Subject: Hand rivet gun for blind rivets

Hello,

We supply roofers, duct fitters and van-body repairers, and want a two-handled hand rivet gun for setting blind rivets from one side of the work. We expect to sell 50,000 a year.

It must set 3.2, 4.0 and 4.8 mm rivets, whose mandrels are 1.9, 2.3 and 2.8 mm thick. Most break below 5 kN. That pull should take no more than 450 N near the ends of the handles. The hardest break at 6.5 kN, and for those, or to start a stroke, the user may use both hands. A pull of 8 kN must leave no lasting bend. Each squeeze should draw the mandrel at least 4.5 mm. The broken stub must then come out without picking.

Some users set several hundred rivets a day, in rain and grit. They must be able to clean or renew the gripping parts with nothing more than a screwdriver. Whatever is needed to change rivet size must travel on the tool.

Shut, it goes into a case pocket of 300 x 120 x 40 mm, and it must stay shut there. It should weigh no more than 650 g. It has to reach a rivet 20 mm from a tall upstand. When a mandrel snaps and the handles jump together, at least 10 mm must remain between them for fingers.

We are a sheet-metal pressing works. Our coil line takes steel up to 3 mm, we assemble by hand at benches, and we have no welding.

Regards

# The design

**What the hand can give**

The pull and the hand force settle the lever. The pocket is 300 mm long, so the hand can work about 200 mm below a pivot in the head. At 5 kN, 450 N there gives 90 Nm.

The stroke pulls the other way. Of the jaws' travel, up to 1.3 mm goes in closing them on the mandrel. Up to 1.0 mm goes in sinking 0.25 mm teeth down a 14° wedge (0.25/tan 14°), and about 0.5 mm in pin play. With 4.5 mm of useful draw that makes 7.3 mm, and the steel will also give. I aim for 8 mm.

A 17 mm arm would need (5000 x 18.2 + 1650)/200 = 463 N, counting pin friction as 1.2 mm of extra arm and 1.65 Nm for the opening spring. That is too much. With a 10 mm arm the pulling rod would run into the pivot pin. I put the nose axis 13 mm above the pivot and the cross pin 13.4 mm from it. The force is then (5000 x 14.55 + 1650)/200 = 372 N, and 35° of swing gives 8.0 mm. The price is handles that open wider than one hand spans. A two-stage linkage would narrow them, but it adds links and pins to a tool that is already short of weight allowance. The brief allows both hands to start a stroke, so I keep one lever.

**A head folded from sheet**

The body could be an aluminium casting, which would be lighter. At 8 kN the hand force is about 590 N, and just below the head, 158 mm above the hand, it bends the handle with 93 Nm. A channel 24 mm wide and 23 mm deep in 2 mm sheet has a section modulus of about 490 mm³, so it sees 190 MPa. A die casting of that section would be past its yield, and the customer's trade is pressing. I choose S355 in its cold-forming grade, 2 mm thick, folded to a U whose web faces forward. In 2.5 mm sheet it would see only 155 MPa, but the tool would weigh about 680 g, 30 g too much. The lever is a second U in 2 mm C45, 19.5 mm wide between cheeks 20 mm apart. It is hardened, because at 8 kN it reaches about 340 MPa just above its grip, near the yield of the soft strip.

The nose tube cannot be welded on. Its 18.5 mm spigot goes through the web and is swaged over inside, into the body's bends, so it cannot turn. The pull presses its shoulder onto the web, so the swaged rim carries none of it. The shoulder sits in a 0.8 mm spot face and reaches out over the cheeks. Only about 4 mm of web remains above the hole, and I note that as a weak place, which the saddle called for below must relieve.

**Gripping three mandrels with one pair of jaws**

A slotted one-piece collet would be simplest. To open from 1.5 to 3.35 mm each finger bends 0.92 mm. At 13 mm long and 3 mm thick that strains it 3 x 3 x 0.92/(2 x 13²) = 2.4 %, far past what hardened steel takes. So there are two loose jaws in a conical case. The cone's half angle is 14°, so it lets go as long as friction stays below tan 14° = 0.25, which oil should ensure.

When the handles open, the case runs forward and the jaws meet the tail of the nosepiece, which holds them back and spreads them. If one opening served all sizes, a 1.9 mm mandrel would lose 3.3 mm of stroke. Each nosepiece therefore has its own tail, 8.8, 9.9 or 11 mm long, which opens the jaws to about 2.4, 2.9 or 3.35 mm. A pusher and a 22 N spring keep the jaws forward in the cone.

The stub leaves rearward along a way that widens from piece to piece: 3.5 mm in the pusher, 4 mm in the pull rod's throat, 4.8 mm through the cross pin, 5.5 mm in the rod's tail. The cross pin is pressed into the rod, which keeps its hole in line, and turns in the lever's ears. The ears move on an arc that straddles the nose axis by under 0.4 mm each way. The case rocks about half a degree, so the nose bore widens from 16 to 16.4 mm.

**Staying shut, and carrying the spares**

A torsion spring of 2.4 mm wire pushes the webs apart. A zinc-plated C45 strip clip hooks round both grips, which the spring presses into its ends, and a tab pinches the body grip. Its 10.3 mm hexagon hole is the spanner for the nosepieces and the jaw case. The two spare nosepieces screw into collars drawn from the body's web. The web alone would leave only 1 mm of thread beyond the nosepiece's relief; the collars lengthen the hole to 4 mm and give 3 mm.

**How the pieces are made**

At 50,000 a year, dies and moulds are justified.

- Body and lever are blanked and formed, with the pin holes made after forming so that they line up, then powder coated. The lever is hardened first.
- The nose tube is cold extruded from soft C10C, which lets its rim be swaged, then turned and tapped.
- The jaw case is cold formed in 42CrMo4, with a bore that narrows one way only, then hardened and ground in the cone.
- The pull rod is turned from 42CrMo4 bar bought already tempered.
- Jaws are metal injection moulded, teeth included, then case hardened and ground on their backs.
- Nosepieces are turned from C45, hardened and plated.
- Pusher, pivot pin, cross pin and spring pin are headed from wire. All but the spring pin are hardened, and the cross pin is also ground.
- The grips are moulded in TPE over a long core, with draft.
- The clip comes off a progressive die, and both springs are coiled.
- The washer (DIN 988, 8 x 14 x 1.2) and the E-clip (DIN 6799, size 5) are bought.

**Putting it together**

Swage the nose into the body. Load case, jaws, pusher and jaw spring. Hold the pull rod between the lever's ears and press in the cross pin; the cheeks would cover it later. Add the opening spring and its pin, and screw the case onto the rod. Slide this group in from behind, then fit pivot pin, washer and E-clip. Push on the grips, screw in the nosepieces, slide on the clip.

**Against the brief**

- Hand force at 5 kN: met, 372 N at 200 mm from the pivot, which is 25 mm above the grip's end. At mid-grip it is about 450 N. The 6.5 kN mandrels take about 480 N and both hands.
- 8 kN without lasting bend: missed. The handles have margin, but the spot face leaves only 1.2 mm of sheet under the nose's shoulder. I expect it to yield locally and bed in, perhaps even below the rated pull. A pressed and hardened saddle must go between shoulder and web, to lead the pull into both cheeks; its size has to be worked out, then tested at 8 kN.
- Draw per squeeze: 8.0 - 1.3 - 1.0 - 0.5 = 5.2 mm before the steel gives; to be tested.
- Stub: the way is 3.5 mm or more behind the jaws, for 2.8 mm mandrels. That the jaws let go every time depends on an oiled cone, to be tested.
- Several hundred rivets a day, in rain and grit: jaw wear and rust are to be tested. Nothing is sealed, the blackened pieces inside rely on oil, and if the cone runs dry the handles may need pulling apart. That stays open: should the test show it, the cone needs a wider angle or a coating that slides dry.
- Cleaning: prise off the E-clip, push out the pivot pin, draw out the lever and unscrew the case with the clip. Met.
- Size change: nosepieces and spanner are on the tool. Met.
- Pocket: about 255 x 102 x 30 mm. Met. That it stays shut there depends on the clip's pinch, to be tested.
- Upstand: the head rises 15 mm above the nose axis, and the pivot pin's end stands 16 mm to one side. Met.
- Finger room: 11.6 mm between the grips when shut. Met.
- Sheet up to 3 mm, no welding: met, with 2 mm in body and lever, 1.2 mm in the clip, and a swaged nose.
- Assembly by hand at benches: met, with a press for the swaging and the cross pin.
- Mass: not yet shown to be met. I estimate about 630 g without the saddle, to be weighed with it. The sheet steel of body and lever is most of it. The body is about 220 g of that, 50 g less than in 2.5 mm sheet. This leaves 20 g for the saddle and for errors in the estimate.

To the buyer: the model that follows doesn't have the saddle yet. This holds up its release, until a sample with the saddle has stood 8 kN without a lasting bend and weighs no more than 650 g.

design.py (build123d, millimetres) builds the pieces and their assembly, and ends with product, the parts list, where each made piece names the folder of its shop programs. Its other words: bodies: what moves as one, the first standing still; joins: how the copies of a body hold; joints: a tree, each at 0 in the pose drawn; after: joints that move first; holds_by: the pair that keeps a setting, or hand, or load; stops: copies that meet at the end of a range; loops: pins that close a linkage; followers: pushed along until they touch; springs: their two ends; order: each copy with the way it comes from, and how far; show: about six seconds of the product at work; stands: false if it is held, hung or bolted down; set: formed after fitting; comes_out: pulls right out; yearly: how many are made in a year; spec: the ratings, loads, sizes and flows of such a product.

FILE: design.py
from math import asin, cos, degrees, radians, sin, sqrt, tan
from types import SimpleNamespace as Sizes

from build123d import *


def slope(angle):
    return tan(radians(angle))


# Head. Its origin is the pivot, and x runs rearward along the nose. A corner is (x, z) or (x, z, radius).
HEAD = Pos(4, 0, 224.5) * Rot(0, 8, 0)
WEB, REAR, ARM = 23, 14.5, 13  # from the pivot to the body's front, to its rear edge and to the nose's axis
WEB_TOP, CHEEK = 26.5, [(REAR, 28, 4), (REAR, -8, 5), (0, -42, 25)]
SPARES = (-12, -32)
COLLAR_D, COLLAR, COLLAR_R = 7, 4, 0.5  # extruded holes, whose threads only store the spares

# Lever, also from the pivot
LEVER_WEB, SPREAD = 13, 14  # its back, and the angle between the two webs when locked
SWING, SQUEEZE, UNLOCK = 32, 3, 0.6  # from locked: how far it opens, shuts, and must shut to free the clip
EAR_R, EAR_LEAN, WEB_END, NOTCH_R = 9, 13.5, -9, 2  # the ears lean so that the cross pin's arc straddles the nose's axis
SHOULDER, THROAT = (-15, 8, 20), (-11, -39, 8)  # corners of its front edge
HEEL, HEEL_BEVEL = (-18, -39), 1.2  # the shut stop, bevelled to clear the body's bends

# The two channels. Below its knee a web runs straight on through the neck into the tang, which lies in the grip.
# back, belly: the grip's outer and inner edge at its mouth, middle and end; stop: its finger stop.
BODY = Sizes(sheet=2, radius=4, width=24, knee=Pos(-WEB, 0, -48) * Rot(0, -6.5, 180), neck=61,
             tang_width=17, tang_depth=19, taper=1.25,
             back=(4, 1.7, 1.3), belly=(-21.3, -21, -19), stop=-25.5)
LEVER = Sizes(sheet=2, radius=5, width=19.5, knee=Pos(LEVER_WEB, 0, -98) * Rot(0, 5.5, 0), neck=8,
              tang_width=19.5, tang_depth=14, taper=0.7,
              back=(4, 3, 2.3), belly=(-16, -15.8, -15), stop=-14.5)
BLEND_R, WAIST, RUN_IN, SIDE_TAPER = 150, -60, 5, 0.6  # the body narrows below its waist
TANG_END_R = 4
BARBS, BARB_HEIGHT, BARB_RAMP, BARB_R = (-55, -67, -79), 1, 8, 0.5  # cut into the tangs' edges

# Grips
GRIP_LENGTH, BACK_R, BELLY_R, END_R, MOUTH_R = 119, 6, 1.8, 7, 1
END_SLANT, BACK_SLANT, DRAFT, GRIP_WALL = 9, 4, 1, 2.4
GRIP_FLOOR, GRIP_TIGHT = 4, 0.3
# Finger stop: height above the grip's back, inset from its sides, length and corner radius of each section
STOP = [(-5.5, 0.3, 26, 8), (-3.5, 0.6, 24.5, 7), (-1.5, 1.4, 22, 6), (0.3, 2.2, 17, 5), (2, 2.8, 11.5, 4),
        (4.5, 3.3, 7, 3), (7.5, 3.7, 5, 2.2), (10, 4.2, 3.6, 1.6), (11, 5.5, 1, 0.4)]
FIRST_GROOVE, GROOVE_PITCH, GROOVE_WIDTH, GROOVE_DEPTH, GROOVE_WRAP, CHEVRON = 10.5, 4.6, 1.4, 0.5, 2.4, 1.2
SEAM_WIDTH, SEAM_HEIGHT = 0.5, 0.2

# Nose tube and nosepieces
NOSE_D, NOSE_LENGTH, NOSE_FRONT_D, NOSE_TAPER = 21.5, 34, 16.5, 6
NOSE_BORE, NOSE_MOUTH, NOSE_FLOOR = 16, 16.4, 6  # the bore widens rearward, so the jaw case can rock
WEB_HOLE, RIM_D, RIM = 18.5, 21, 1  # the nose's spigot fills this hole, and its rim is swaged over inside
SEAT_D, SEAT = NOSE_D + 0.2, 0.8  # spot face in the web, so that the nose bears over the cheeks
HEX, HEX_HEIGHT, TIP_HEIGHT, CHAMFER = 10, 2.5, 6, 0.3  # for a 10 mm spanner
NOSEPIECES = {3.2: (2.2, 6.5, 4.8), 4.0: (2.7, 8.2, 6.4), 4.8: (3.2, 8.6, 7)}  # rivet: bore, the cone's root and tip
THREAD, PITCH, THREAD_END, RELIEF_D, RELIEF = 6, 0.75, 6, 5, 1  # M6 x 0.75
SHANKS = {3.2: 8.8, 4.0: 9.9, 4.8: 11}  # each one's tail opens the jaws just wider than its bore
TAIL_D, TAIL_TIP_D = 5, 4

# Jaws and what carries them. The jaw case unscrews from the pull rod by its hexagon, which fits the lock clip.
CONE, BEVEL, PLAY = 14, 30, 0.15  # half angle of the oiled cone, spreading angle, play of pins
PASSAGE, ROD_THROAT, CROSS_WAY, ROD_BORE = 3.5, 4, 4.8, 5.5  # the mandrel's way widens from piece to piece
CASE_D, CASE_LENGTH, CASE_MOUTH, CASE_FLOOR, CASE_HEX = NOSE_BORE - 0.4, 30, 6.4, 3, 2
ROD_D, ROD_TAIL, POCKET_D, POCKET, THROAT_LENGTH, FUNNEL = 15, 8, 8, 13, 1.5, 118
ROD_THREAD, ROD_PITCH, ROD_NOSE, ROD_RELIEF_D, ROD_RELIEF, CASE_TAPPED = 12, 1, 8, 10.6, 1.5, 10  # M12 x 1
JAW_LENGTH, JAW_R, JAW_TIP_R, JAW_LAND = 13, 4.3, 2.6, 0.3
JAW_GAP, BITE_R, TOOTH_PITCH, TOOTH_DEPTH, TEETH = 1.5, 1.6, 0.6, 0.25, 16  # for mandrels of 1.8 to 3
PUSHER_D, PUSHER_TIP_D, PUSHER_HEAD, STEM_D, PUSHER_LENGTH = 10.7, 4.4, 5, ROD_BORE - 0.2, 24.5
COIL_D, COIL_WIRE, COIL_TURNS, COIL_FREE = 7.5, 0.85, 12, 32  # jaw spring
CROSS_HOLE, CROSS_SEAT, CROSS_TIGHT, CROSS_SLOT = 8, 7.8, 0.03, 1  # the pin turns in the ears and is pressed into the rod

# Pivot and opening spring
PIN_END_D, PIN_END = 6, 1.3
PIVOT_HOLE, PIN_HEAD_D, PIN_HEAD, END_PLAY = 8, 12, 2.4, 0.4
WASHER_D, WASHER_THICK = 14, 1.2  # DIN 988 S 8 x 14
CLIP_GROOVE, CLIP_D, CLIP_THICK, CLIP_SLOT = 5, 11, 0.7, 0.75  # DIN 6799 5
WIRE, WIND_R, WIND_PITCH, WINDS, WOUND_UP = 2.4, 11.5, 2.75, 4, 78  # locked, it is wound up by so many degrees
WIND_DROP, SPRING_HOLE, HANG = 17.5, 4, 20  # a pin of its own holds the coil against the lever's web
LEG, FOOT, LEG_LIFT = 60, 35, 0.6  # the feet curl up by FOOT degrees; the lever's bend lifts one leg off the web

# Lock clip
LOCK = Pos(-0.5, 0, 28.5)
LOCK_SPAN, LOCK_WIDTH, LOCK_SHEET, LOCK_R = 64.5, 19, 1.2, 1.8
LOCK_BACK, LOCK_LEG, LOCK_TIP, LOCK_TIP_ANGLE, LOCK_HEX = 11.5, 17.5, 4, 60, HEX + 0.3
TAB_GAP, TAB_WIDTH, TAB_LENGTH, TAB_SLOT, BEND_K = 21, 6, 6, 1.5, 0.43  # a tab pinches the body grip against its hook

# Places along the nose, and sizes that follow
TANG = GRIP_LENGTH - GRIP_FLOOR
CRANK, CROSS_AT = ARM / cos(radians(EAR_LEAN)), ARM * slope(EAR_LEAN)
STROKE = CROSS_AT + CRANK * sin(radians(SWING - EAR_LEAN))  # from open to locked
NOSE_AT = -WEB - NOSE_LENGTH
CASE_AT = NOSE_AT + NOSE_FLOOR + STROKE
JAW_AT = CASE_AT + CASE_FLOOR - (CASE_MOUTH / 2 - JAW_TIP_R) / slope(CONE)
PUSHER_AT = JAW_AT + JAW_LENGTH - (JAW_R - JAW_LAND - PUSHER_TIP_D / 2) * slope(BEVEL)
COIL_AT = PUSHER_AT + PUSHER_HEAD
ROD_AT = CASE_AT + CASE_LENGTH - ROD_NOSE
COIL_LENGTH = ROD_AT + POCKET - COIL_AT
ROD_LENGTH = CROSS_AT + ROD_TAIL - ROD_AT
GUIDE = CROSS_AT - CROSS_SEAT / 2 - THROAT_LENGTH - ROD_AT  # depth of the bore in which the pusher's stem slides
CASE_BORE = ROD_THREAD - ROD_PITCH
CONE_END = CASE_FLOOR + (CASE_BORE - CASE_MOUTH) / 2 / slope(CONE)
PIN_R, CROSS_R = (PIVOT_HOLE - PLAY) / 2, (CROSS_SEAT + CROSS_TIGHT) / 2
PIN_GRIP = BODY.width + WASHER_THICK + END_PLAY
PIN_LENGTH = PIN_GRIP + CLIP_THICK + PIN_END
LEVER_AT = HEAD * Rot(0, -SPREAD, 0)
EAR = Rot(0, SPREAD, 0) * Pos(CROSS_AT, 0, ARM) * Rot(0, EAR_LEAN, 0)
WIND_AT = Pos(LEVER_WEB - LEVER.sheet - LEG_LIFT - WIND_R - WIRE / 2, 0, -WIND_DROP)
HANGER = WIND_AT * Rot(0, HANG, 0) * Pos(0, 0, WIND_R - (WIRE + SPRING_HOLE - PLAY) / 2)
SHUT = Rot(0, SPREAD - SQUEEZE, 0) * Pos(BODY.sheet - WEB + 0.1, 0, 0)  # the body's coated web as the lever meets it
ACROSS = Pos(HEAD.position) * Rot(90, 0, 0)
CLIP_AT = ACROSS * Pos(0, 0, PIN_GRIP - BODY.width / 2) * Rot(0, 0, 215)
TAB_ROOT = LOCK_SPAN / 2 - TAB_GAP - LOCK_SHEET - LOCK_R
LOCK_BEND = radians(90) * (LOCK_R + BEND_K * LOCK_SHEET)

# Half sections (r, z) of the round pieces
COLLAR_SECTION = [(0, 0), (THREAD, 0), (THREAD, BODY.sheet), (COLLAR_D / 2, BODY.sheet, COLLAR_R), (COLLAR_D / 2, COLLAR), (0, COLLAR)]
CASE_CONE = [(CASE_BORE / 2, CONE_END), (CASE_MOUTH / 2, CASE_FLOOR)]
CASE_WALL = [(HEX / 2 + 1, CASE_HEX), (CASE_D / 2, CASE_FLOOR, 1), (CASE_D / 2, CASE_LENGTH, 0.3), (CASE_BORE / 2, CASE_LENGTH)]
ROD_FRONT = [(ROD_RELIEF_D / 2, 0), (ROD_THREAD / 2, (ROD_THREAD - ROD_RELIEF_D) / 2), (ROD_THREAD / 2, ROD_NOSE),
             (ROD_D / 2 - CHAMFER, ROD_NOSE), (ROD_D / 2, ROD_NOSE + CHAMFER)]
JAW_BACK = [(JAW_TIP_R, 0), (JAW_R, (JAW_R - JAW_TIP_R) / slope(CONE)), (JAW_R, JAW_LENGTH)]
PUSHER_SECTION = [(0, 0), (PUSHER_TIP_D / 2, 0), (PUSHER_D / 2, (PUSHER_D - PUSHER_TIP_D) / 2 * slope(BEVEL), 0.3),
                  (PUSHER_D / 2, PUSHER_HEAD, 0.3), (STEM_D / 2, PUSHER_HEAD, 0.2),
                  (STEM_D / 2, PUSHER_LENGTH, 0.4), (0, PUSHER_LENGTH)]
PIN_SECTION = [(0, -PIN_HEAD), (PIN_HEAD_D / 2, -PIN_HEAD, 1), (PIN_HEAD_D / 2, 0, 0.3), (PIN_R, 0, 0.2),
               (PIN_R, PIN_GRIP, 0.3), (PIN_END_D / 2, PIN_GRIP), (PIN_END_D / 2, PIN_LENGTH, 0.4), (0, PIN_LENGTH)]
CROSS_SECTION, HANGER_SECTION = [[(0, -LEVER.width / 2), (r, -LEVER.width / 2, 0.3), (r, LEVER.width / 2, 0.3), (0, LEVER.width / 2)]
                                 for r in (CROSS_R, (SPRING_HOLE - PLAY) / 2)]
STANDING = (Align.CENTER, Align.CENTER, Align.MIN)


def side(place, x=0, z=0):
    """A point of that frame in the side view."""
    point = (place * Pos(x, 0, z)).position
    return point.X, point.Z


def on_axis(x, z=ARM):
    """A frame in the head whose z points rearward."""
    return Pos(x, 0, z) * Rot(0, 90, 0)


def rounded(*corners):
    with BuildSketch() as polygon:
        with BuildLine():
            Polyline(*[corner[:2] for corner in corners], close=True)
        make_face()
        for x, y, radius in [corner for corner in corners if len(corner) == 3]:
            fillet(polygon.vertices().sort_by_distance((x, y, 0))[0], radius)
    return polygon.sketch


def turned(*section):
    with BuildPart() as piece:
        with BuildSketch(Plane.XZ):
            add(rounded(*section))
        revolve()
    return piece.part


def ring(bore, outside, length):
    return turned((bore / 2, 0), (outside / 2, 0), (outside / 2, length), (bore / 2, length))


def mouth(handle):
    """A grip's frame: on the web where it enters, x outward, z along the tang's middle."""
    return handle.knee * Pos(0, 0, -handle.neck) * Rot(0, -handle.taper, 0)


def tang(handle, z):
    """The tang's web, free edge and half width at z of the grip."""
    lean = z * slope(handle.taper)
    return lean, -handle.tang_depth - lean, handle.tang_width / 2 + (z - RUN_IN) * slope(SIDE_TAPER)


def tang_edge(handle, start):
    """Corners of a tang: down its barbed free edge from start, and out across its end."""
    barb = [(0, 0), (BARB_HEIGHT, BARB_RAMP), (0, BARB_RAMP + BARB_HEIGHT / 2)]
    corners = [(0, start, 30), *[(cut, z - drop, BARB_R) for z in BARBS for cut, drop in barb], (0, -TANG, TANG_END_R)]
    edge = [(*side(mouth(handle), tang(handle, z)[1] + cut, z), radius) for cut, z, radius in corners]
    return [*edge, side(mouth(handle), 40, -TANG)]


def half_widths(handle):
    """Corners (y, z) of a channel's side, from the top down."""
    start, end = [(tang(handle, z)[2], side(mouth(handle), 0, z)[1]) for z in (RUN_IN, -TANG - 20)]
    waist = [(handle.width / 2, WAIST, BLEND_R)] if handle.width > handle.tang_width else []
    return [(handle.width / 2, 50), *waist, (*start, BLEND_R), end]


def channel(handle, inset=0):
    """The room that a channel's outside encloses, overlong; with an inset of one sheet, its inside."""
    knee, end, plan = side(handle.knee), side(handle.knee, 0, -handle.neck - TANG - 15), half_widths(handle)
    far = knee[0] - 70 * handle.knee.x_axis.direction.X
    with BuildPart() as room:
        with BuildSketch(Plane.XZ):
            add(rounded((far, 45), (knee[0], 45), (*knee, BLEND_R), end, (far, end[1])))
            offset(amount=-inset)
        extrude(amount=handle.width, both=True)
        with BuildSketch(Plane.YZ):
            add(rounded(*plan, *[(-y, *rest) for y, *rest in reversed(plan)]))
            offset(amount=-inset)
        extrude(amount=100, both=True, mode=Mode.INTERSECT)
        bends = [edge for edge in room.edges() if abs(edge.center().Y) > 1 and all(abs(v.X - far) > 10 for v in edge.vertices())]
        fillet(bends, handle.radius - inset)
    return room.part


def body_outline():
    return [(-WEB - 1, WEB_TOP), *CHEEK, *tang_edge(BODY, RUN_IN)]


def make_body():
    with BuildPart() as body:
        add(channel(BODY))
        add(channel(BODY, BODY.sheet), mode=Mode.SUBTRACT)
        with BuildSketch(Plane.XZ):
            add(rounded(*body_outline()))
            Circle(PIVOT_HOLE / 2, mode=Mode.SUBTRACT)
        extrude(amount=BODY.width, both=True, mode=Mode.INTERSECT)
        with Locations(on_axis(-WEB) * Rot(180, 0, 0)):
            CounterBoreHole(WEB_HOLE / 2, SEAT_D / 2, SEAT)
        with Locations(*[on_axis(-WEB, z) for z in SPARES]):
            add(turned(*COLLAR_SECTION))
            Hole(THREAD / 2)
    return body.part


def lever_outline():
    flat = LEVER_WEB - LEVER.radius - 0.1
    relief = [(LEVER_WEB + 1, WEB_END), (flat, WEB_END, NOTCH_R), (flat, WEB_END + 2 * NOTCH_R, 5)]
    ear = [(*side(EAR, x, EAR_R), EAR_R - 0.5) for x in (EAR_R, -EAR_R)]
    heel = [(*side(SHUT, 0, z), 3) for z in HEEL]
    return [*relief, *ear, SHOULDER, *heel, THROAT, *tang_edge(LEVER, LEVER.neck + 1)]


def make_lever():
    with BuildPart() as lever:
        add(channel(LEVER))
        add(channel(LEVER, LEVER.sheet), mode=Mode.SUBTRACT)
        with Locations((0, 0, WEB_END + NOTCH_R)):  # the web ends, and the walls run on as flat ears
            Box(60, LEVER.width, 40, align=STANDING)
            Box(60, LEVER.width - 2 * LEVER.sheet, 40, align=STANDING, mode=Mode.SUBTRACT)
        with BuildSketch(Plane.XZ):
            add(rounded(*lever_outline()))
            Circle(PIVOT_HOLE / 2, mode=Mode.SUBTRACT)
            with Locations(side(EAR)):
                Circle(CROSS_HOLE / 2, mode=Mode.SUBTRACT)
            with Locations(side(HANGER)):
                Circle(SPRING_HOLE / 2, mode=Mode.SUBTRACT)
        extrude(amount=LEVER.width, both=True, mode=Mode.INTERSECT)
        with Locations(*[SHUT * Pos(0, way * LEVER.width / 2, sum(HEEL) / 2) for way in (-1, 1)]):
            Box(HEEL_BEVEL * sqrt(2), HEEL_BEVEL * sqrt(2), 50, rotation=(0, 0, 45), mode=Mode.SUBTRACT)
    return lever.part


def back_line(handle, inset=0):
    """Three points on the arc of a grip's ribbed back, or that far inside it."""
    return [(x - inset, -GRIP_LENGTH * k / 2) for k, x in enumerate(handle.back)]


def back_at(handle, z):
    return Edge.make_three_point_arc(*back_line(handle)).position_at(-z / GRIP_LENGTH).X


def grip_sides(handle, wall):
    """What lies between a grip's two sides, which taper with the tang and have draft from the seam."""
    with BuildPart() as room:
        for x, z in back_line(handle, BACK_R)[::2]:
            half = tang(handle, z)[2] + wall
            with BuildSketch(Plane.XY.offset(z)):
                add(rounded(*[(x + u, way * (half + u * slope(DRAFT))) for u, way in ((30, -1), (30, 1), (-30, 1), (-30, -1))]))
        loft(ruled=True)
    return room.part


def socket(handle):
    """The room for the tang in a grip, tight all round."""
    radius = handle.radius - GRIP_TIGHT
    with BuildPart() as room:
        for z in (RUN_IN, GRIP_FLOOR - GRIP_LENGTH):
            web, edge, half = tang(handle, z)
            web, edge, half = web - GRIP_TIGHT, edge + GRIP_TIGHT, half - GRIP_TIGHT
            with BuildSketch(Plane.XY.offset(z)):
                add(rounded((web, -half, radius), (web, half, radius), (edge, half), (edge, -half)))
        loft(ruled=True)
        fillet(room.edges().group_by(Axis.Z)[0].sort_by(Axis.X)[0], END_R / 2)
    return room.part


def finger_stop(handle):
    with BuildPart() as stop:
        for height, inset, length, radius in STOP:
            with BuildSketch(Plane.YZ.offset(height)):
                RectangleRounded(2 * (tang(handle, handle.stop)[2] + GRIP_WALL - inset), length, radius)
        loft()
    return stop.part


def make_grip(handle):
    back, seam, end = back_line(handle), back_line(handle, BACK_R), -GRIP_LENGTH
    top = [(handle.back[0], -BACK_R * slope(BACK_SLANT)), seam[0],
           (handle.belly[0], (handle.belly[0] - seam[0][0]) * slope(END_SLANT))]
    bottom = [(handle.back[2], end + BACK_R * slope(END_SLANT)), seam[2],
              (handle.belly[2], end + (seam[2][0] - handle.belly[2]) * slope(DRAFT))]
    grooves = [handle.stop + way * (FIRST_GROOVE + k * GROOVE_PITCH) for k in range(int(-end / GROOVE_PITCH)) for way in (1, -1)]
    with BuildPart() as grip:
        with BuildSketch(Plane.XZ) as outline:
            with BuildLine():
                Polyline(*top)
                Polyline(*bottom)
                ThreePointArc(top[0], back[1], bottom[0])
                ThreePointArc(top[2], (handle.belly[1], end / 2), bottom[2])
            make_face()
            for corner in (top[1], bottom[1], bottom[2]):
                fillet(outline.vertices().sort_by_distance(corner)[0], END_R)
        extrude(amount=handle.width, both=True)
        add(grip_sides(handle, GRIP_WALL), mode=Mode.INTERSECT)
        fillet(grip.edges().filter_by(lambda edge: edge.length > TANG / 2).sort_by(Axis.X)[-2:], BACK_R)
        fillet(grip.edges().filter_by(lambda edge: edge.length > TANG / 2).sort_by(Axis.X)[:2], BELLY_R)
        fillet(grip.edges().sort_by_distance((top[2][0], 0, top[2][1]))[0], MOUTH_R)
        with BuildPart(mode=Mode.SUBTRACT):  # chevron grooves across the back
            for z in [z for z in grooves if end + END_R < z < -GROOVE_PITCH]:
                with BuildSketch(Plane.YZ.offset(back_at(handle, z) - GROOVE_WRAP)):
                    vee = [(-12, z + CHEVRON), (0, z), (12, z + CHEVRON)]
                    add(rounded(*[(y, v - GROOVE_WIDTH) for y, v in vee], *reversed(vee)))
            extrude(amount=2 * GROOVE_WRAP, dir=(1, 0, 0))
            add(Pos(-GROOVE_DEPTH, 0, 0) * grip.part, mode=Mode.SUBTRACT)
        with Locations((back_at(handle, handle.stop), 0, handle.stop)):
            add(finger_stop(handle))
        with BuildPart():  # the seam along each side
            with BuildSketch(Plane.XZ):
                with BuildLine():
                    arcs = [ThreePointArc(*back_line(handle, BACK_R + way * SEAM_WIDTH / 2)) for way in (-1, 1)]
                    for t in (0, 1):
                        Line(arcs[0] @ t, arcs[1] @ t)
                make_face()
                with Locations((0, end / 2)):
                    Rectangle(30, GRIP_LENGTH - 4 * MOUTH_R, mode=Mode.INTERSECT)
            extrude(amount=handle.width, both=True)
            add(grip_sides(handle, GRIP_WALL + SEAM_HEIGHT), mode=Mode.INTERSECT)
        add(socket(handle), mode=Mode.SUBTRACT)
    return grip.part


def make_body_grip():
    return make_grip(BODY)


def make_lever_grip():
    return make_grip(LEVER)


def nose_section(length, spigot=WEB_HOLE):
    """The nose with its spigot straight."""
    shoulder = NOSE_LENGTH + SEAT
    return [(0, 0), (NOSE_FRONT_D / 2, 0, 0.5), (NOSE_D / 2, NOSE_TAPER), (NOSE_D / 2, shoulder, 0.2), (spigot / 2, shoulder),
            (spigot / 2, length), (NOSE_MOUTH / 2, length), (NOSE_BORE / 2, NOSE_FLOOR, 0.5), (0, NOSE_FLOOR)]


def make_nose_tube():
    web = NOSE_LENGTH + BODY.sheet
    with BuildPart() as nose:
        add(turned((NOSE_MOUTH / 2, web), (RIM_D / 2, web), (RIM_D / 2, web + RIM, 0.5), (NOSE_MOUTH / 2, web + RIM, 0.8)))
        with BuildSketch(Plane.YZ), Locations((0, web)):  # the rim is swaged into the body's bends, so the nose can't turn
            RectangleRounded(BODY.width - 2 * BODY.sheet, WEB, BODY.radius - BODY.sheet, align=(Align.CENTER, Align.MIN))
        extrude(amount=RIM_D, both=True, mode=Mode.INTERSECT)
        add(turned(*nose_section(web)))
        Hole(THREAD / 2)
    return nose.part

def nosepiece_sections(rivet):
    """From the cone's tip to the hexagon, and from the tail's tip to the hexagon."""
    _, root, tip = NOSEPIECES[rivet]
    front, corner = -HEX_HEIGHT - TIP_HEIGHT, HEX / 2 + 1
    cone = [(tip / 2 - CHAMFER, front), (tip / 2, front + CHAMFER), (root / 2, -HEX_HEIGHT),
            (HEX / 2 - CHAMFER, -HEX_HEIGHT), (corner, -HEX_HEIGHT + (1 + CHAMFER) * slope(30))]
    shank = [(TAIL_TIP_D / 2, SHANKS[rivet]), (TAIL_D / 2, SHANKS[rivet] - (TAIL_D - TAIL_TIP_D) / 2 * slope(BEVEL)),
             (TAIL_D / 2, THREAD_END + (THREAD - TAIL_D) / 2), (THREAD / 2, THREAD_END), (THREAD / 2, 0), (corner, 0)]
    return cone, shank

def make_nosepiece(rivet):
    cone, shank = nosepiece_sections(rivet)
    with BuildPart() as nosepiece:
        add(turned((0, cone[0][1]), *cone, *reversed(shank), (0, SHANKS[rivet])))
        with BuildSketch():
            RegularPolygon(HEX / 2, 6, major_radius=False)
        extrude(amount=2 * SHANKS[rivet], both=True, mode=Mode.INTERSECT)
        add(ring(RELIEF_D, HEX, RELIEF), mode=Mode.SUBTRACT)
        Hole(NOSEPIECES[rivet][0] / 2)
    return nosepiece.part


def make_jaw_case():
    with BuildPart() as case:
        with BuildSketch():
            RegularPolygon(HEX / 2, 6, major_radius=False)
        extrude(amount=CASE_HEX)
        add(turned((0, CASE_HEX), *CASE_WALL, *CASE_CONE, (0, CASE_FLOOR)))
        Hole(CASE_MOUTH / 2)
        with Locations((0, 0, CASE_LENGTH)):
            Hole(ROD_THREAD / 2, CASE_TAPPED)
    return case.part


def make_pull_rod():
    cross, funnel = CROSS_AT - ROD_AT, (ROD_BORE - ROD_THROAT) / 2 / slope(FUNNEL / 2)
    with BuildPart() as rod:
        add(turned((ROD_BORE / 2, 0), *ROD_FRONT, (ROD_D / 2, ROD_LENGTH), (ROD_BORE / 2, ROD_LENGTH), (ROD_BORE / 2, cross),
                   (ROD_THROAT / 2, cross), (ROD_THROAT / 2, GUIDE + funnel), (ROD_BORE / 2, GUIDE)))
        Hole(POCKET_D / 2, POCKET)
        with Locations((0, 0, ROD_NOSE - ROD_RELIEF)):
            add(ring(ROD_RELIEF_D, ROD_D, ROD_RELIEF), mode=Mode.SUBTRACT)
        with Locations(Pos(0, 0, cross) * Rot(90, 0, 0)):
            Hole(CROSS_SEAT / 2)
    return rod.part


def make_jaw(stock=0):
    tip, heel, root = JAW_TIP_R - JAW_LAND, JAW_R - JAW_LAND, BITE_R + TOOTH_DEPTH
    pitches = [k * TOOTH_PITCH for k in range(2, TEETH + 3)]
    teeth = [point for z in pitches for point in ((BITE_R, z - TOOTH_PITCH / 5), (root, z))][1:]
    with BuildPart() as jaw:
        add(turned((0, 0), *[(r + stock, z) for r, z in JAW_BACK], (0, JAW_LENGTH)))
        with BuildSketch(Plane.XZ):  # one half, with the bevels by which nosepiece and pusher spread it
            add(rounded((0, tip * slope(BEVEL)), (2 * tip, -tip * slope(BEVEL)),
                        (2 * heel, JAW_LENGTH + heel * slope(BEVEL)), (0, JAW_LENGTH - heel * slope(BEVEL))))
        extrude(amount=2 * JAW_R, both=True, mode=Mode.INTERSECT)
        with Locations((JAW_GAP / 2 - BITE_R, 0, 0)):  # saw teeth, steep toward the rear
            add(turned((0, 0), (root, 0), *teeth, (root, JAW_LENGTH), (0, JAW_LENGTH)), mode=Mode.SUBTRACT)
    return jaw.part


def make_jaw_pusher():
    with BuildPart() as pusher:
        add(turned(*PUSHER_SECTION))
        Hole(PASSAGE / 2)
    return pusher.part


def make_jaw_spring():
    return ring(COIL_D - 2 * COIL_WIRE, COIL_D, COIL_LENGTH)  # the room that the coils take


def make_cross_pin():
    with BuildPart() as pin:
        add(turned(*CROSS_SECTION))
        with Locations(Rot(90, 0, 0)):
            Hole(CROSS_WAY / 2)
        with Locations((0, 0, LEVER.width / 2)):  # by this slot the press holds the hole in line with the rod
            Box(CROSS_HOLE, CROSS_SLOT, 2 * CROSS_SLOT, mode=Mode.SUBTRACT)
    return pin.part


def make_spring_pin():
    return turned(*HANGER_SECTION)


def make_pivot_pin():
    with BuildPart() as pin:
        add(turned(*PIN_SECTION))
        with Locations((0, 0, PIN_GRIP)):
            add(ring(CLIP_GROOVE, PIN_HEAD_D, CLIP_SLOT), mode=Mode.SUBTRACT)
    return pin.part


def make_washer():
    return ring(PIVOT_HOLE, WASHER_D, WASHER_THICK)


def make_e_clip():
    with BuildPart() as clip:
        with BuildSketch():
            Circle(CLIP_D / 2)
            Circle(CLIP_GROOVE / 2, mode=Mode.SUBTRACT)
            add(rounded((0, -2.05), (2, -2.05), (6, -4.5), (6, 4.5), (2, 2.05), (0, 2.05)), mode=Mode.SUBTRACT)
            with BuildSketch(mode=Mode.SUBTRACT):  # the reliefs between its three lugs
                Circle(CLIP_D / 3)
                add([rounded((0, 0), (0, 8 * way), (-8, 4 * way)) for way in (-1, 1)], mode=Mode.INTERSECT)
        extrude(amount=CLIP_THICK)
    return clip.part


def leg_angle():
    """How far the spring's front leg leans in the head, with its foot on the body's web. The other lies along the lever's web."""
    web = -side((HEAD * BODY.knee).inverse() * LEVER_AT * WIND_AT)[0] - BODY.sheet
    return degrees(asin((web - WIND_R - WIRE / 2) / LEG) + asin(BODY.knee.x_axis.direction.Z))


WIND = 360 * WINDS + 180 - leg_angle() - SPREAD
WIND_LENGTH = WIND / 360 * WIND_PITCH
SPRING_AT = LEVER_AT * WIND_AT * Rot(0, SPREAD + leg_angle(), 0) * Rot(-90, 0, 180) * Pos(0, 0, -WIND_LENGTH / 2)


def spring_path():
    with BuildLine() as leg:
        JernArc(Line((WIND_R, 0), (WIND_R, LEG)) @ 1, (0, 1), WIND_R, FOOT)
    with BuildLine() as path:
        turn = Helix(WIND_PITCH, WIND_LENGTH / WINDS, WIND_R, mode=Mode.PRIVATE)
        add([Pos(0, 0, k * WIND_LENGTH / WINDS) * Rot(0, 0, k * WIND / WINDS) * turn for k in range(WINDS)])
        add([place * leg.wire() for place in (Rot(180, 0, 0), Pos(0, 0, WIND_LENGTH) * Rot(0, 0, WIND))])
    return path.wire()


def make_opening_spring():
    path = spring_path()
    with BuildPart() as spring:
        with BuildSketch(Plane(path @ 0, z_dir=path % 0)):
            Circle(WIRE / 2)
        sweep(path=path, is_frenet=True)
    return spring.part


def tab_outline(root, length, beyond=0):
    half, tip = TAB_WIDTH / 2 + beyond, root - length - beyond
    return [(root, -half), (tip, -half, LOCK_R + beyond), (tip, half, LOCK_R + beyond), (root, half)]


def tab_slot():
    """The slot round the flat tab, with round ends past its root."""
    inner, outer = [tab_outline(-TAB_ROOT, LOCK_BEND + TAB_LENGTH, beyond) for beyond in (0, TAB_SLOT)]
    return [(x, z, *radius) if radius else (x + TAB_SLOT / 2, z, 0.7) for x, z, *radius in inner + outer[::-1]]


def make_lock_clip():
    with BuildPart() as clip:
        with BuildSketch():
            with BuildLine():
                back = Line((0, LOCK_BACK), (LOCK_SPAN / 2 - LOCK_R, LOCK_BACK))
                corner = JernArc(back @ 1, back % 1, LOCK_R, -90)
                arm = PolarLine(corner @ 1, LOCK_LEG, -90)
                hook = JernArc(arm @ 1, arm % 1, LOCK_R, -LOCK_TIP_ANGLE)
                offset(amount=LOCK_SHEET, side=Side.LEFT)
            make_face()
        extrude(amount=LOCK_WIDTH / 2, both=True)
        with BuildSketch(Plane(hook @ 1, x_dir=hook % 1, z_dir=Vector(0, 0, 1).cross(hook % 1))):  # the round tip
            with BuildLine():
                tip = ThreePointArc((0, -LOCK_WIDTH / 2), (LOCK_TIP, 0), (0, LOCK_WIDTH / 2))
                Line(tip @ 1, tip @ 0)
            make_face()
        extrude(amount=LOCK_SHEET)
        mirror(about=Plane.YZ)
        with BuildSketch(Plane.XZ):  # the spanner, and the window that the tab leaves
            RegularPolygon(LOCK_HEX / 2, 6, major_radius=False)
            add([rounded(*tab_slot()), rounded(*tab_outline(-TAB_ROOT, LOCK_BEND + TAB_LENGTH))])
        extrude(amount=2 * LOCK_BACK, both=True, mode=Mode.SUBTRACT)
        with BuildSketch(Plane.YZ.offset(-TAB_ROOT)), Locations((LOCK_BACK + LOCK_SHEET / 2, 0)):
            Rectangle(LOCK_SHEET, TAB_WIDTH)
        revolve(axis=Axis((-TAB_ROOT, LOCK_BACK - LOCK_R, 0), (0, 0, 1)), revolution_arc=90)
        with BuildSketch(Plane.YZ.offset(TAB_GAP - LOCK_SPAN / 2)):
            add(rounded(*tab_outline(LOCK_BACK - LOCK_R, TAB_LENGTH)))
        extrude(amount=LOCK_SHEET, dir=(1, 0, 0))
    return clip.part


if __name__ == "__main__":
    jaw = make_jaw()
    assembly = Compound(children=[
        HEAD * make_body(),  # Body-1
        LEVER_AT * make_lever(),  # Lever-1
        HEAD * mouth(BODY) * make_body_grip(),  # Body grip-1
        LEVER_AT * mouth(LEVER) * make_lever_grip(),  # Lever grip-1
        HEAD * on_axis(NOSE_AT) * make_nose_tube(),  # Nose tube-1
        HEAD * on_axis(NOSE_AT) * Rot(0, 0, 20) * make_nosepiece(3.2),  # Small nosepiece-1
        HEAD * on_axis(-WEB, SPARES[0]) * make_nosepiece(4.0),  # Medium nosepiece-1
        HEAD * on_axis(-WEB, SPARES[1]) * Rot(0, 0, 30) * make_nosepiece(4.8),  # Large nosepiece-1
        HEAD * on_axis(CASE_AT) * make_jaw_case(),  # Jaw case-1
        *[HEAD * on_axis(JAW_AT) * Rot(0, 0, turn) * jaw for turn in (180, 0)],  # Jaw
        HEAD * on_axis(PUSHER_AT) * make_jaw_pusher(),  # Jaw pusher-1
        HEAD * on_axis(COIL_AT) * make_jaw_spring(),  # Jaw spring-1
        HEAD * on_axis(ROD_AT) * make_pull_rod(),  # Pull rod-1
        HEAD * on_axis(CROSS_AT) * Rot(-90, 0, 0) * make_cross_pin(),  # Cross pin-1
        ACROSS * Pos(0, 0, -BODY.width / 2) * make_pivot_pin(),  # Pivot pin-1
        ACROSS * Pos(0, 0, BODY.width / 2) * make_washer(),  # Washer-1
        CLIP_AT * make_e_clip(),  # E-clip-1
        SPRING_AT * make_opening_spring(),  # Opening spring-1
        LEVER_AT * HANGER * Rot(-90, 0, 0) * make_spring_pin(),  # Spring pin-1
        LOCK * make_lock_clip(),  # Lock clip-1
    ])


def at(x, z=ARM):
    return tuple((HEAD * on_axis(x, z)).position)


def thread(male, start, end, d=THREAD, pitch=PITCH, place=Location()):
    start, end = [tuple((place * Pos(0, 0, z)).position) for z in (start, end)]
    return {"male": male, "d": d, "pitch": pitch, "from": start, "to": end}


REARWARD, FORWARD = tuple(HEAD.x_axis.direction), tuple(-HEAD.x_axis.direction)
LOCK_WAY, LOCK_OFF = (-slope(3.3), 0, -1), 55  # down along the body grip's back
UNSCREWED = 360 * THREAD_END / PITCH
SCREWED = [("small", "Small nosepiece-1", "Nose tube-1", at(NOSE_AT)), ("medium", "Medium nosepiece-1", "Body-1", at(-WEB, SPARES[0])),
           ("large", "Large nosepiece-1", "Body-1", at(-WEB, SPARES[1]))]
WEDGING = slope(CONE) * slope(BEVEL)
JAW_TRAVEL = (NOSE_AT + SHANKS[4.8] + STROKE - JAW_AT - (JAW_TIP_R - JAW_LAND - TAIL_TIP_D / 2) * slope(BEVEL)) / (1 + WEDGING)
BLACK, YELLOW, BLACKENED = "#3c3a39 paint", "#e6a036 plastic", "blackened steel"
NOSEPIECE = {"material": "steel C45", "threads": [thread(True, RELIEF, THREAD_END)]}

product = {
    "name": "Hand rivet gun",
    "yearly": 50000,
    "pieces": {
        "Body": {"folder": "body", "material": "structural steel S355", "finish": BLACK,  # cold-forming grade S355MC, EN 10149-2
                 "threads": [thread(False, 0, COLLAR, place=on_axis(-WEB, z)) for z in SPARES]},
        "Lever": {"folder": "lever", "material": "steel C45", "finish": BLACK},
        "Body grip": {"folder": "body_grip", "material": "TPE", "finish": YELLOW},
        "Lever grip": {"folder": "lever_grip", "material": "TPE", "finish": YELLOW},
        "Nose tube": {"folder": "nose_tube", "material": "cold-heading steel C10C", "finish": BLACK, "set": True,
                      "threads": [thread(False, 0, NOSE_FLOOR)]},
        "Small nosepiece": {"folder": "small_nosepiece", **NOSEPIECE, "finish": "#c23a6a paint"},  # lacquer on zinc
        "Medium nosepiece": {"folder": "medium_nosepiece", **NOSEPIECE, "finish": "#1f9c84 paint"},  # lacquer on zinc
        "Large nosepiece": {"folder": "large_nosepiece", **NOSEPIECE, "finish": "zinc steel"},
        "Jaw case": {"folder": "jaw_case", "material": "alloy steel 42CrMo4", "finish": BLACKENED,
                     "threads": [thread(False, CASE_LENGTH - CASE_TAPPED, CASE_LENGTH, ROD_THREAD, ROD_PITCH)]},
        "Jaw": {"folder": "jaw", "material": "case-hardening steel 16MnCr5", "finish": "steel"},
        "Jaw pusher": {"folder": "jaw_pusher", "material": "bolt steel 23MnB4", "finish": BLACKENED},
        "Jaw spring": {"folder": "jaw_spring", "material": "spring steel", "finish": BLACKENED},
        "Pull rod": {"folder": "pull_rod", "material": "alloy steel 42CrMo4", "finish": BLACKENED,
                     "threads": [thread(True, 0, ROD_NOSE - ROD_RELIEF, ROD_THREAD, ROD_PITCH)]},
        "Cross pin": {"folder": "cross_pin", "material": "alloy steel 42CrMo4", "finish": BLACKENED},
        "Pivot pin": {"folder": "pivot_pin", "material": "bolt steel 23MnB4", "finish": "#77706b steel"},
        "Opening spring": {"folder": "opening_spring", "material": "spring steel", "finish": BLACKENED},  # EN 10270-1 DH
        "Spring pin": {"folder": "spring_pin", "material": "cold-heading steel C10C", "finish": BLACKENED},
        "Lock clip": {"folder": "lock_clip", "material": "steel C45", "finish": "zinc steel"},
        "Washer": {"bought": "support washer DIN 988 S 8 x 14 x 1.2", "material": "spring steel", "finish": BLACKENED, "grams": 1},
        "E-clip": {"bought": "DIN6799 5", "finish": "#77706b steel"},
    },
    "bodies": {
        "frame": ["Body-1"],  # pivot pin, washer and E-clip are free to turn in it
        "lever": ["Lever-1", "Lever grip-1", "Spring pin-1"],  # the cheeks keep the spring pin in
        "case": ["Jaw case-1", "Pull rod-1", "Cross pin-1"],
        "upper jaw": ["Jaw-1"],
        "lower jaw": ["Jaw-2"],
        "pusher": ["Jaw pusher-1"],
        "lock": ["Lock clip-1"],
        **{name: [copy] for name, copy, _, _ in SCREWED},
    },
    "joins": [
        ["Nose tube-1", "Body-1", "stake"],  # the pull presses its shoulder onto the web, so the swaged rim carries none of it
        ["Cross pin-1", "Pull rod-1", "press"],
        ["Body grip-1", "Body-1", "press"],
        ["Lever grip-1", "Lever-1", "press"],
        ["E-clip-1", "Pivot pin-1", "snap"],
    ],
    "joints": [
        {"name": "lock", "type": "slide", "on": "frame", "moves": "lock", "at": tuple(LOCK.position), "axis": LOCK_WAY,
         "range": [0, LOCK_OFF], "comes_out": True, "after": {"lever": -UNLOCK}, "holds_by": ["Lock clip-1", "Lever grip-1"]},
        {"name": "lever", "type": "hinge", "on": "frame", "moves": "lever", "at": tuple(HEAD.position), "axis": [0, -1, 0],
         "range": [-SQUEEZE, SWING], "after": {"lock": LOCK_OFF}},
        # The rod's tail follows the cross pin's arc. Jaws and pusher reach their ranges' ends only with the large nosepiece.
        {"name": "pull", "type": "turn-slide", "on": "frame", "moves": "case", "at": at(CASE_AT + CONE_END / 2),
         "axis": REARWARD, "about": [0, 1, 0]},
        *[{"name": name, "type": "slide", "on": "case", "moves": name, "at": at(CASE_AT),
           "axis": tuple((HEAD * Rot(0, lean, 0)).x_axis.direction), "range": [0, JAW_TRAVEL / cos(radians(CONE))]}
          for name, lean in (("upper jaw", -CONE), ("lower jaw", CONE))],
        {"name": "pusher", "type": "slide", "on": "case", "moves": "pusher", "at": at(PUSHER_AT), "axis": REARWARD,
         "range": [0, JAW_TRAVEL * (1 - WEDGING)]},
        *[{"name": name, "type": "screw", "on": "frame", "moves": name, "at": place, "axis": FORWARD, "pitch": PITCH,
           "range": [0, UNSCREWED], "comes_out": True, "holds_by": [copy, seat]} for name, copy, seat, place in SCREWED],
    ],
    "loops": [{"between": ["lever", "case"], "at": at(CROSS_AT), "axis": [0, 1, 0]}],
    "followers": [
        {"joint": "upper jaw", "between": ["Jaw-1", "Small nosepiece-1"], "toward": -1},
        {"joint": "lower jaw", "between": ["Jaw-2", "Small nosepiece-1"], "toward": -1},
        {"joint": "pusher", "between": ["Jaw pusher-1", "Jaw-1"], "toward": -1},
    ],
    "stops": [
        {"joint": "lever", "at": -SQUEEZE, "between": ["Lever-1", "Body-1"]},
        {"joint": "lever", "at": SWING, "between": ["Jaw case-1", "Nose tube-1"]},
        *[{"joint": name, "at": 0, "between": [copy, seat]} for name, copy, seat, _ in SCREWED],
    ],
    "springs": [
        {"copy": "Jaw spring-1", "from": ["pusher", at(COIL_AT)], "to": ["case", at(COIL_AT + COIL_LENGTH)]},
        {"copy": "Opening spring-1", "from": ["frame", tuple((SPRING_AT * spring_path()) @ 0)],
         "to": ["lever", tuple((SPRING_AT * spring_path()) @ 1)]},
    ],
    "order": [
        {"put": ["Body-1"]},
        {"put": ["Nose tube-1"], "from": FORWARD, "travel": 10},
        {"group": "jaws", "steps": [
            {"put": ["Jaw case-1"]},
            *[{"put": [copy], "from": REARWARD, "travel": 40} for copy in ("Jaw-1", "Jaw-2", "Jaw pusher-1", "Jaw spring-1")]]},
        {"group": "lever", "steps": [
            {"put": ["Lever-1"]},
            {"put": ["Pull rod-1"], "from": FORWARD, "travel": 40},
            {"put": ["Cross pin-1"], "from": [0, 1, 0], "travel": 25},
            {"put": ["Opening spring-1"], "from": tuple(-LEVER_AT.x_axis.direction), "travel": 70},
            {"put": ["Spring pin-1"], "from": [0, 1, 0], "travel": 25},
            {"put": ["@jaws"], "from": FORWARD, "travel": 25}]},
        {"put": ["@lever"], "from": REARWARD, "travel": 70},
        {"put": ["Pivot pin-1"], "from": [0, 1, 0], "travel": 35},
        {"put": ["Washer-1"], "from": [0, -1, 0], "travel": 10},
        {"put": ["E-clip-1"], "from": tuple(-CLIP_AT.x_axis.direction), "travel": 12},
        {"put": ["Body grip-1"], "from": tuple(-(HEAD * mouth(BODY)).z_axis.direction), "travel": 120},
        {"put": ["Lever grip-1"], "from": tuple(-(LEVER_AT * mouth(LEVER)).z_axis.direction), "travel": 120},
        {"put": ["Small nosepiece-1"], "from": FORWARD, "travel": 15},
        {"put": ["Medium nosepiece-1", "Large nosepiece-1"], "from": FORWARD, "travel": 15},
        {"put": ["Lock clip-1"], "from": LOCK_WAY, "travel": LOCK_OFF},  # with the grips squeezed
    ],
    "show": [
        {"move": {"lever": -UNLOCK}, "seconds": 0.2},
        {"move": {"lock": LOCK_OFF}, "seconds": 0.8},
        *2 * [{"move": {"lever": SWING}, "seconds": 0.8}, {"move": {"lever": -SQUEEZE}, "seconds": 1.2}],
        {"move": {"lock": 0}, "seconds": 0.8},
        {"move": {"lever": 0}, "seconds": 0.2},
    ],
    "stands": False,  # held in the hand
    "spec": {
        "size": [None, None, 260],
        "grams": 630,
        # Both hands start a full stroke and break the hardest mandrels
        "work": [{"drive": "lever", "by": "hand", "out": "pull.slide", "travel": 8, "newtons": 5000}],
        "loads": [{"joint": "lever", "newtons": 450}],
    },
}
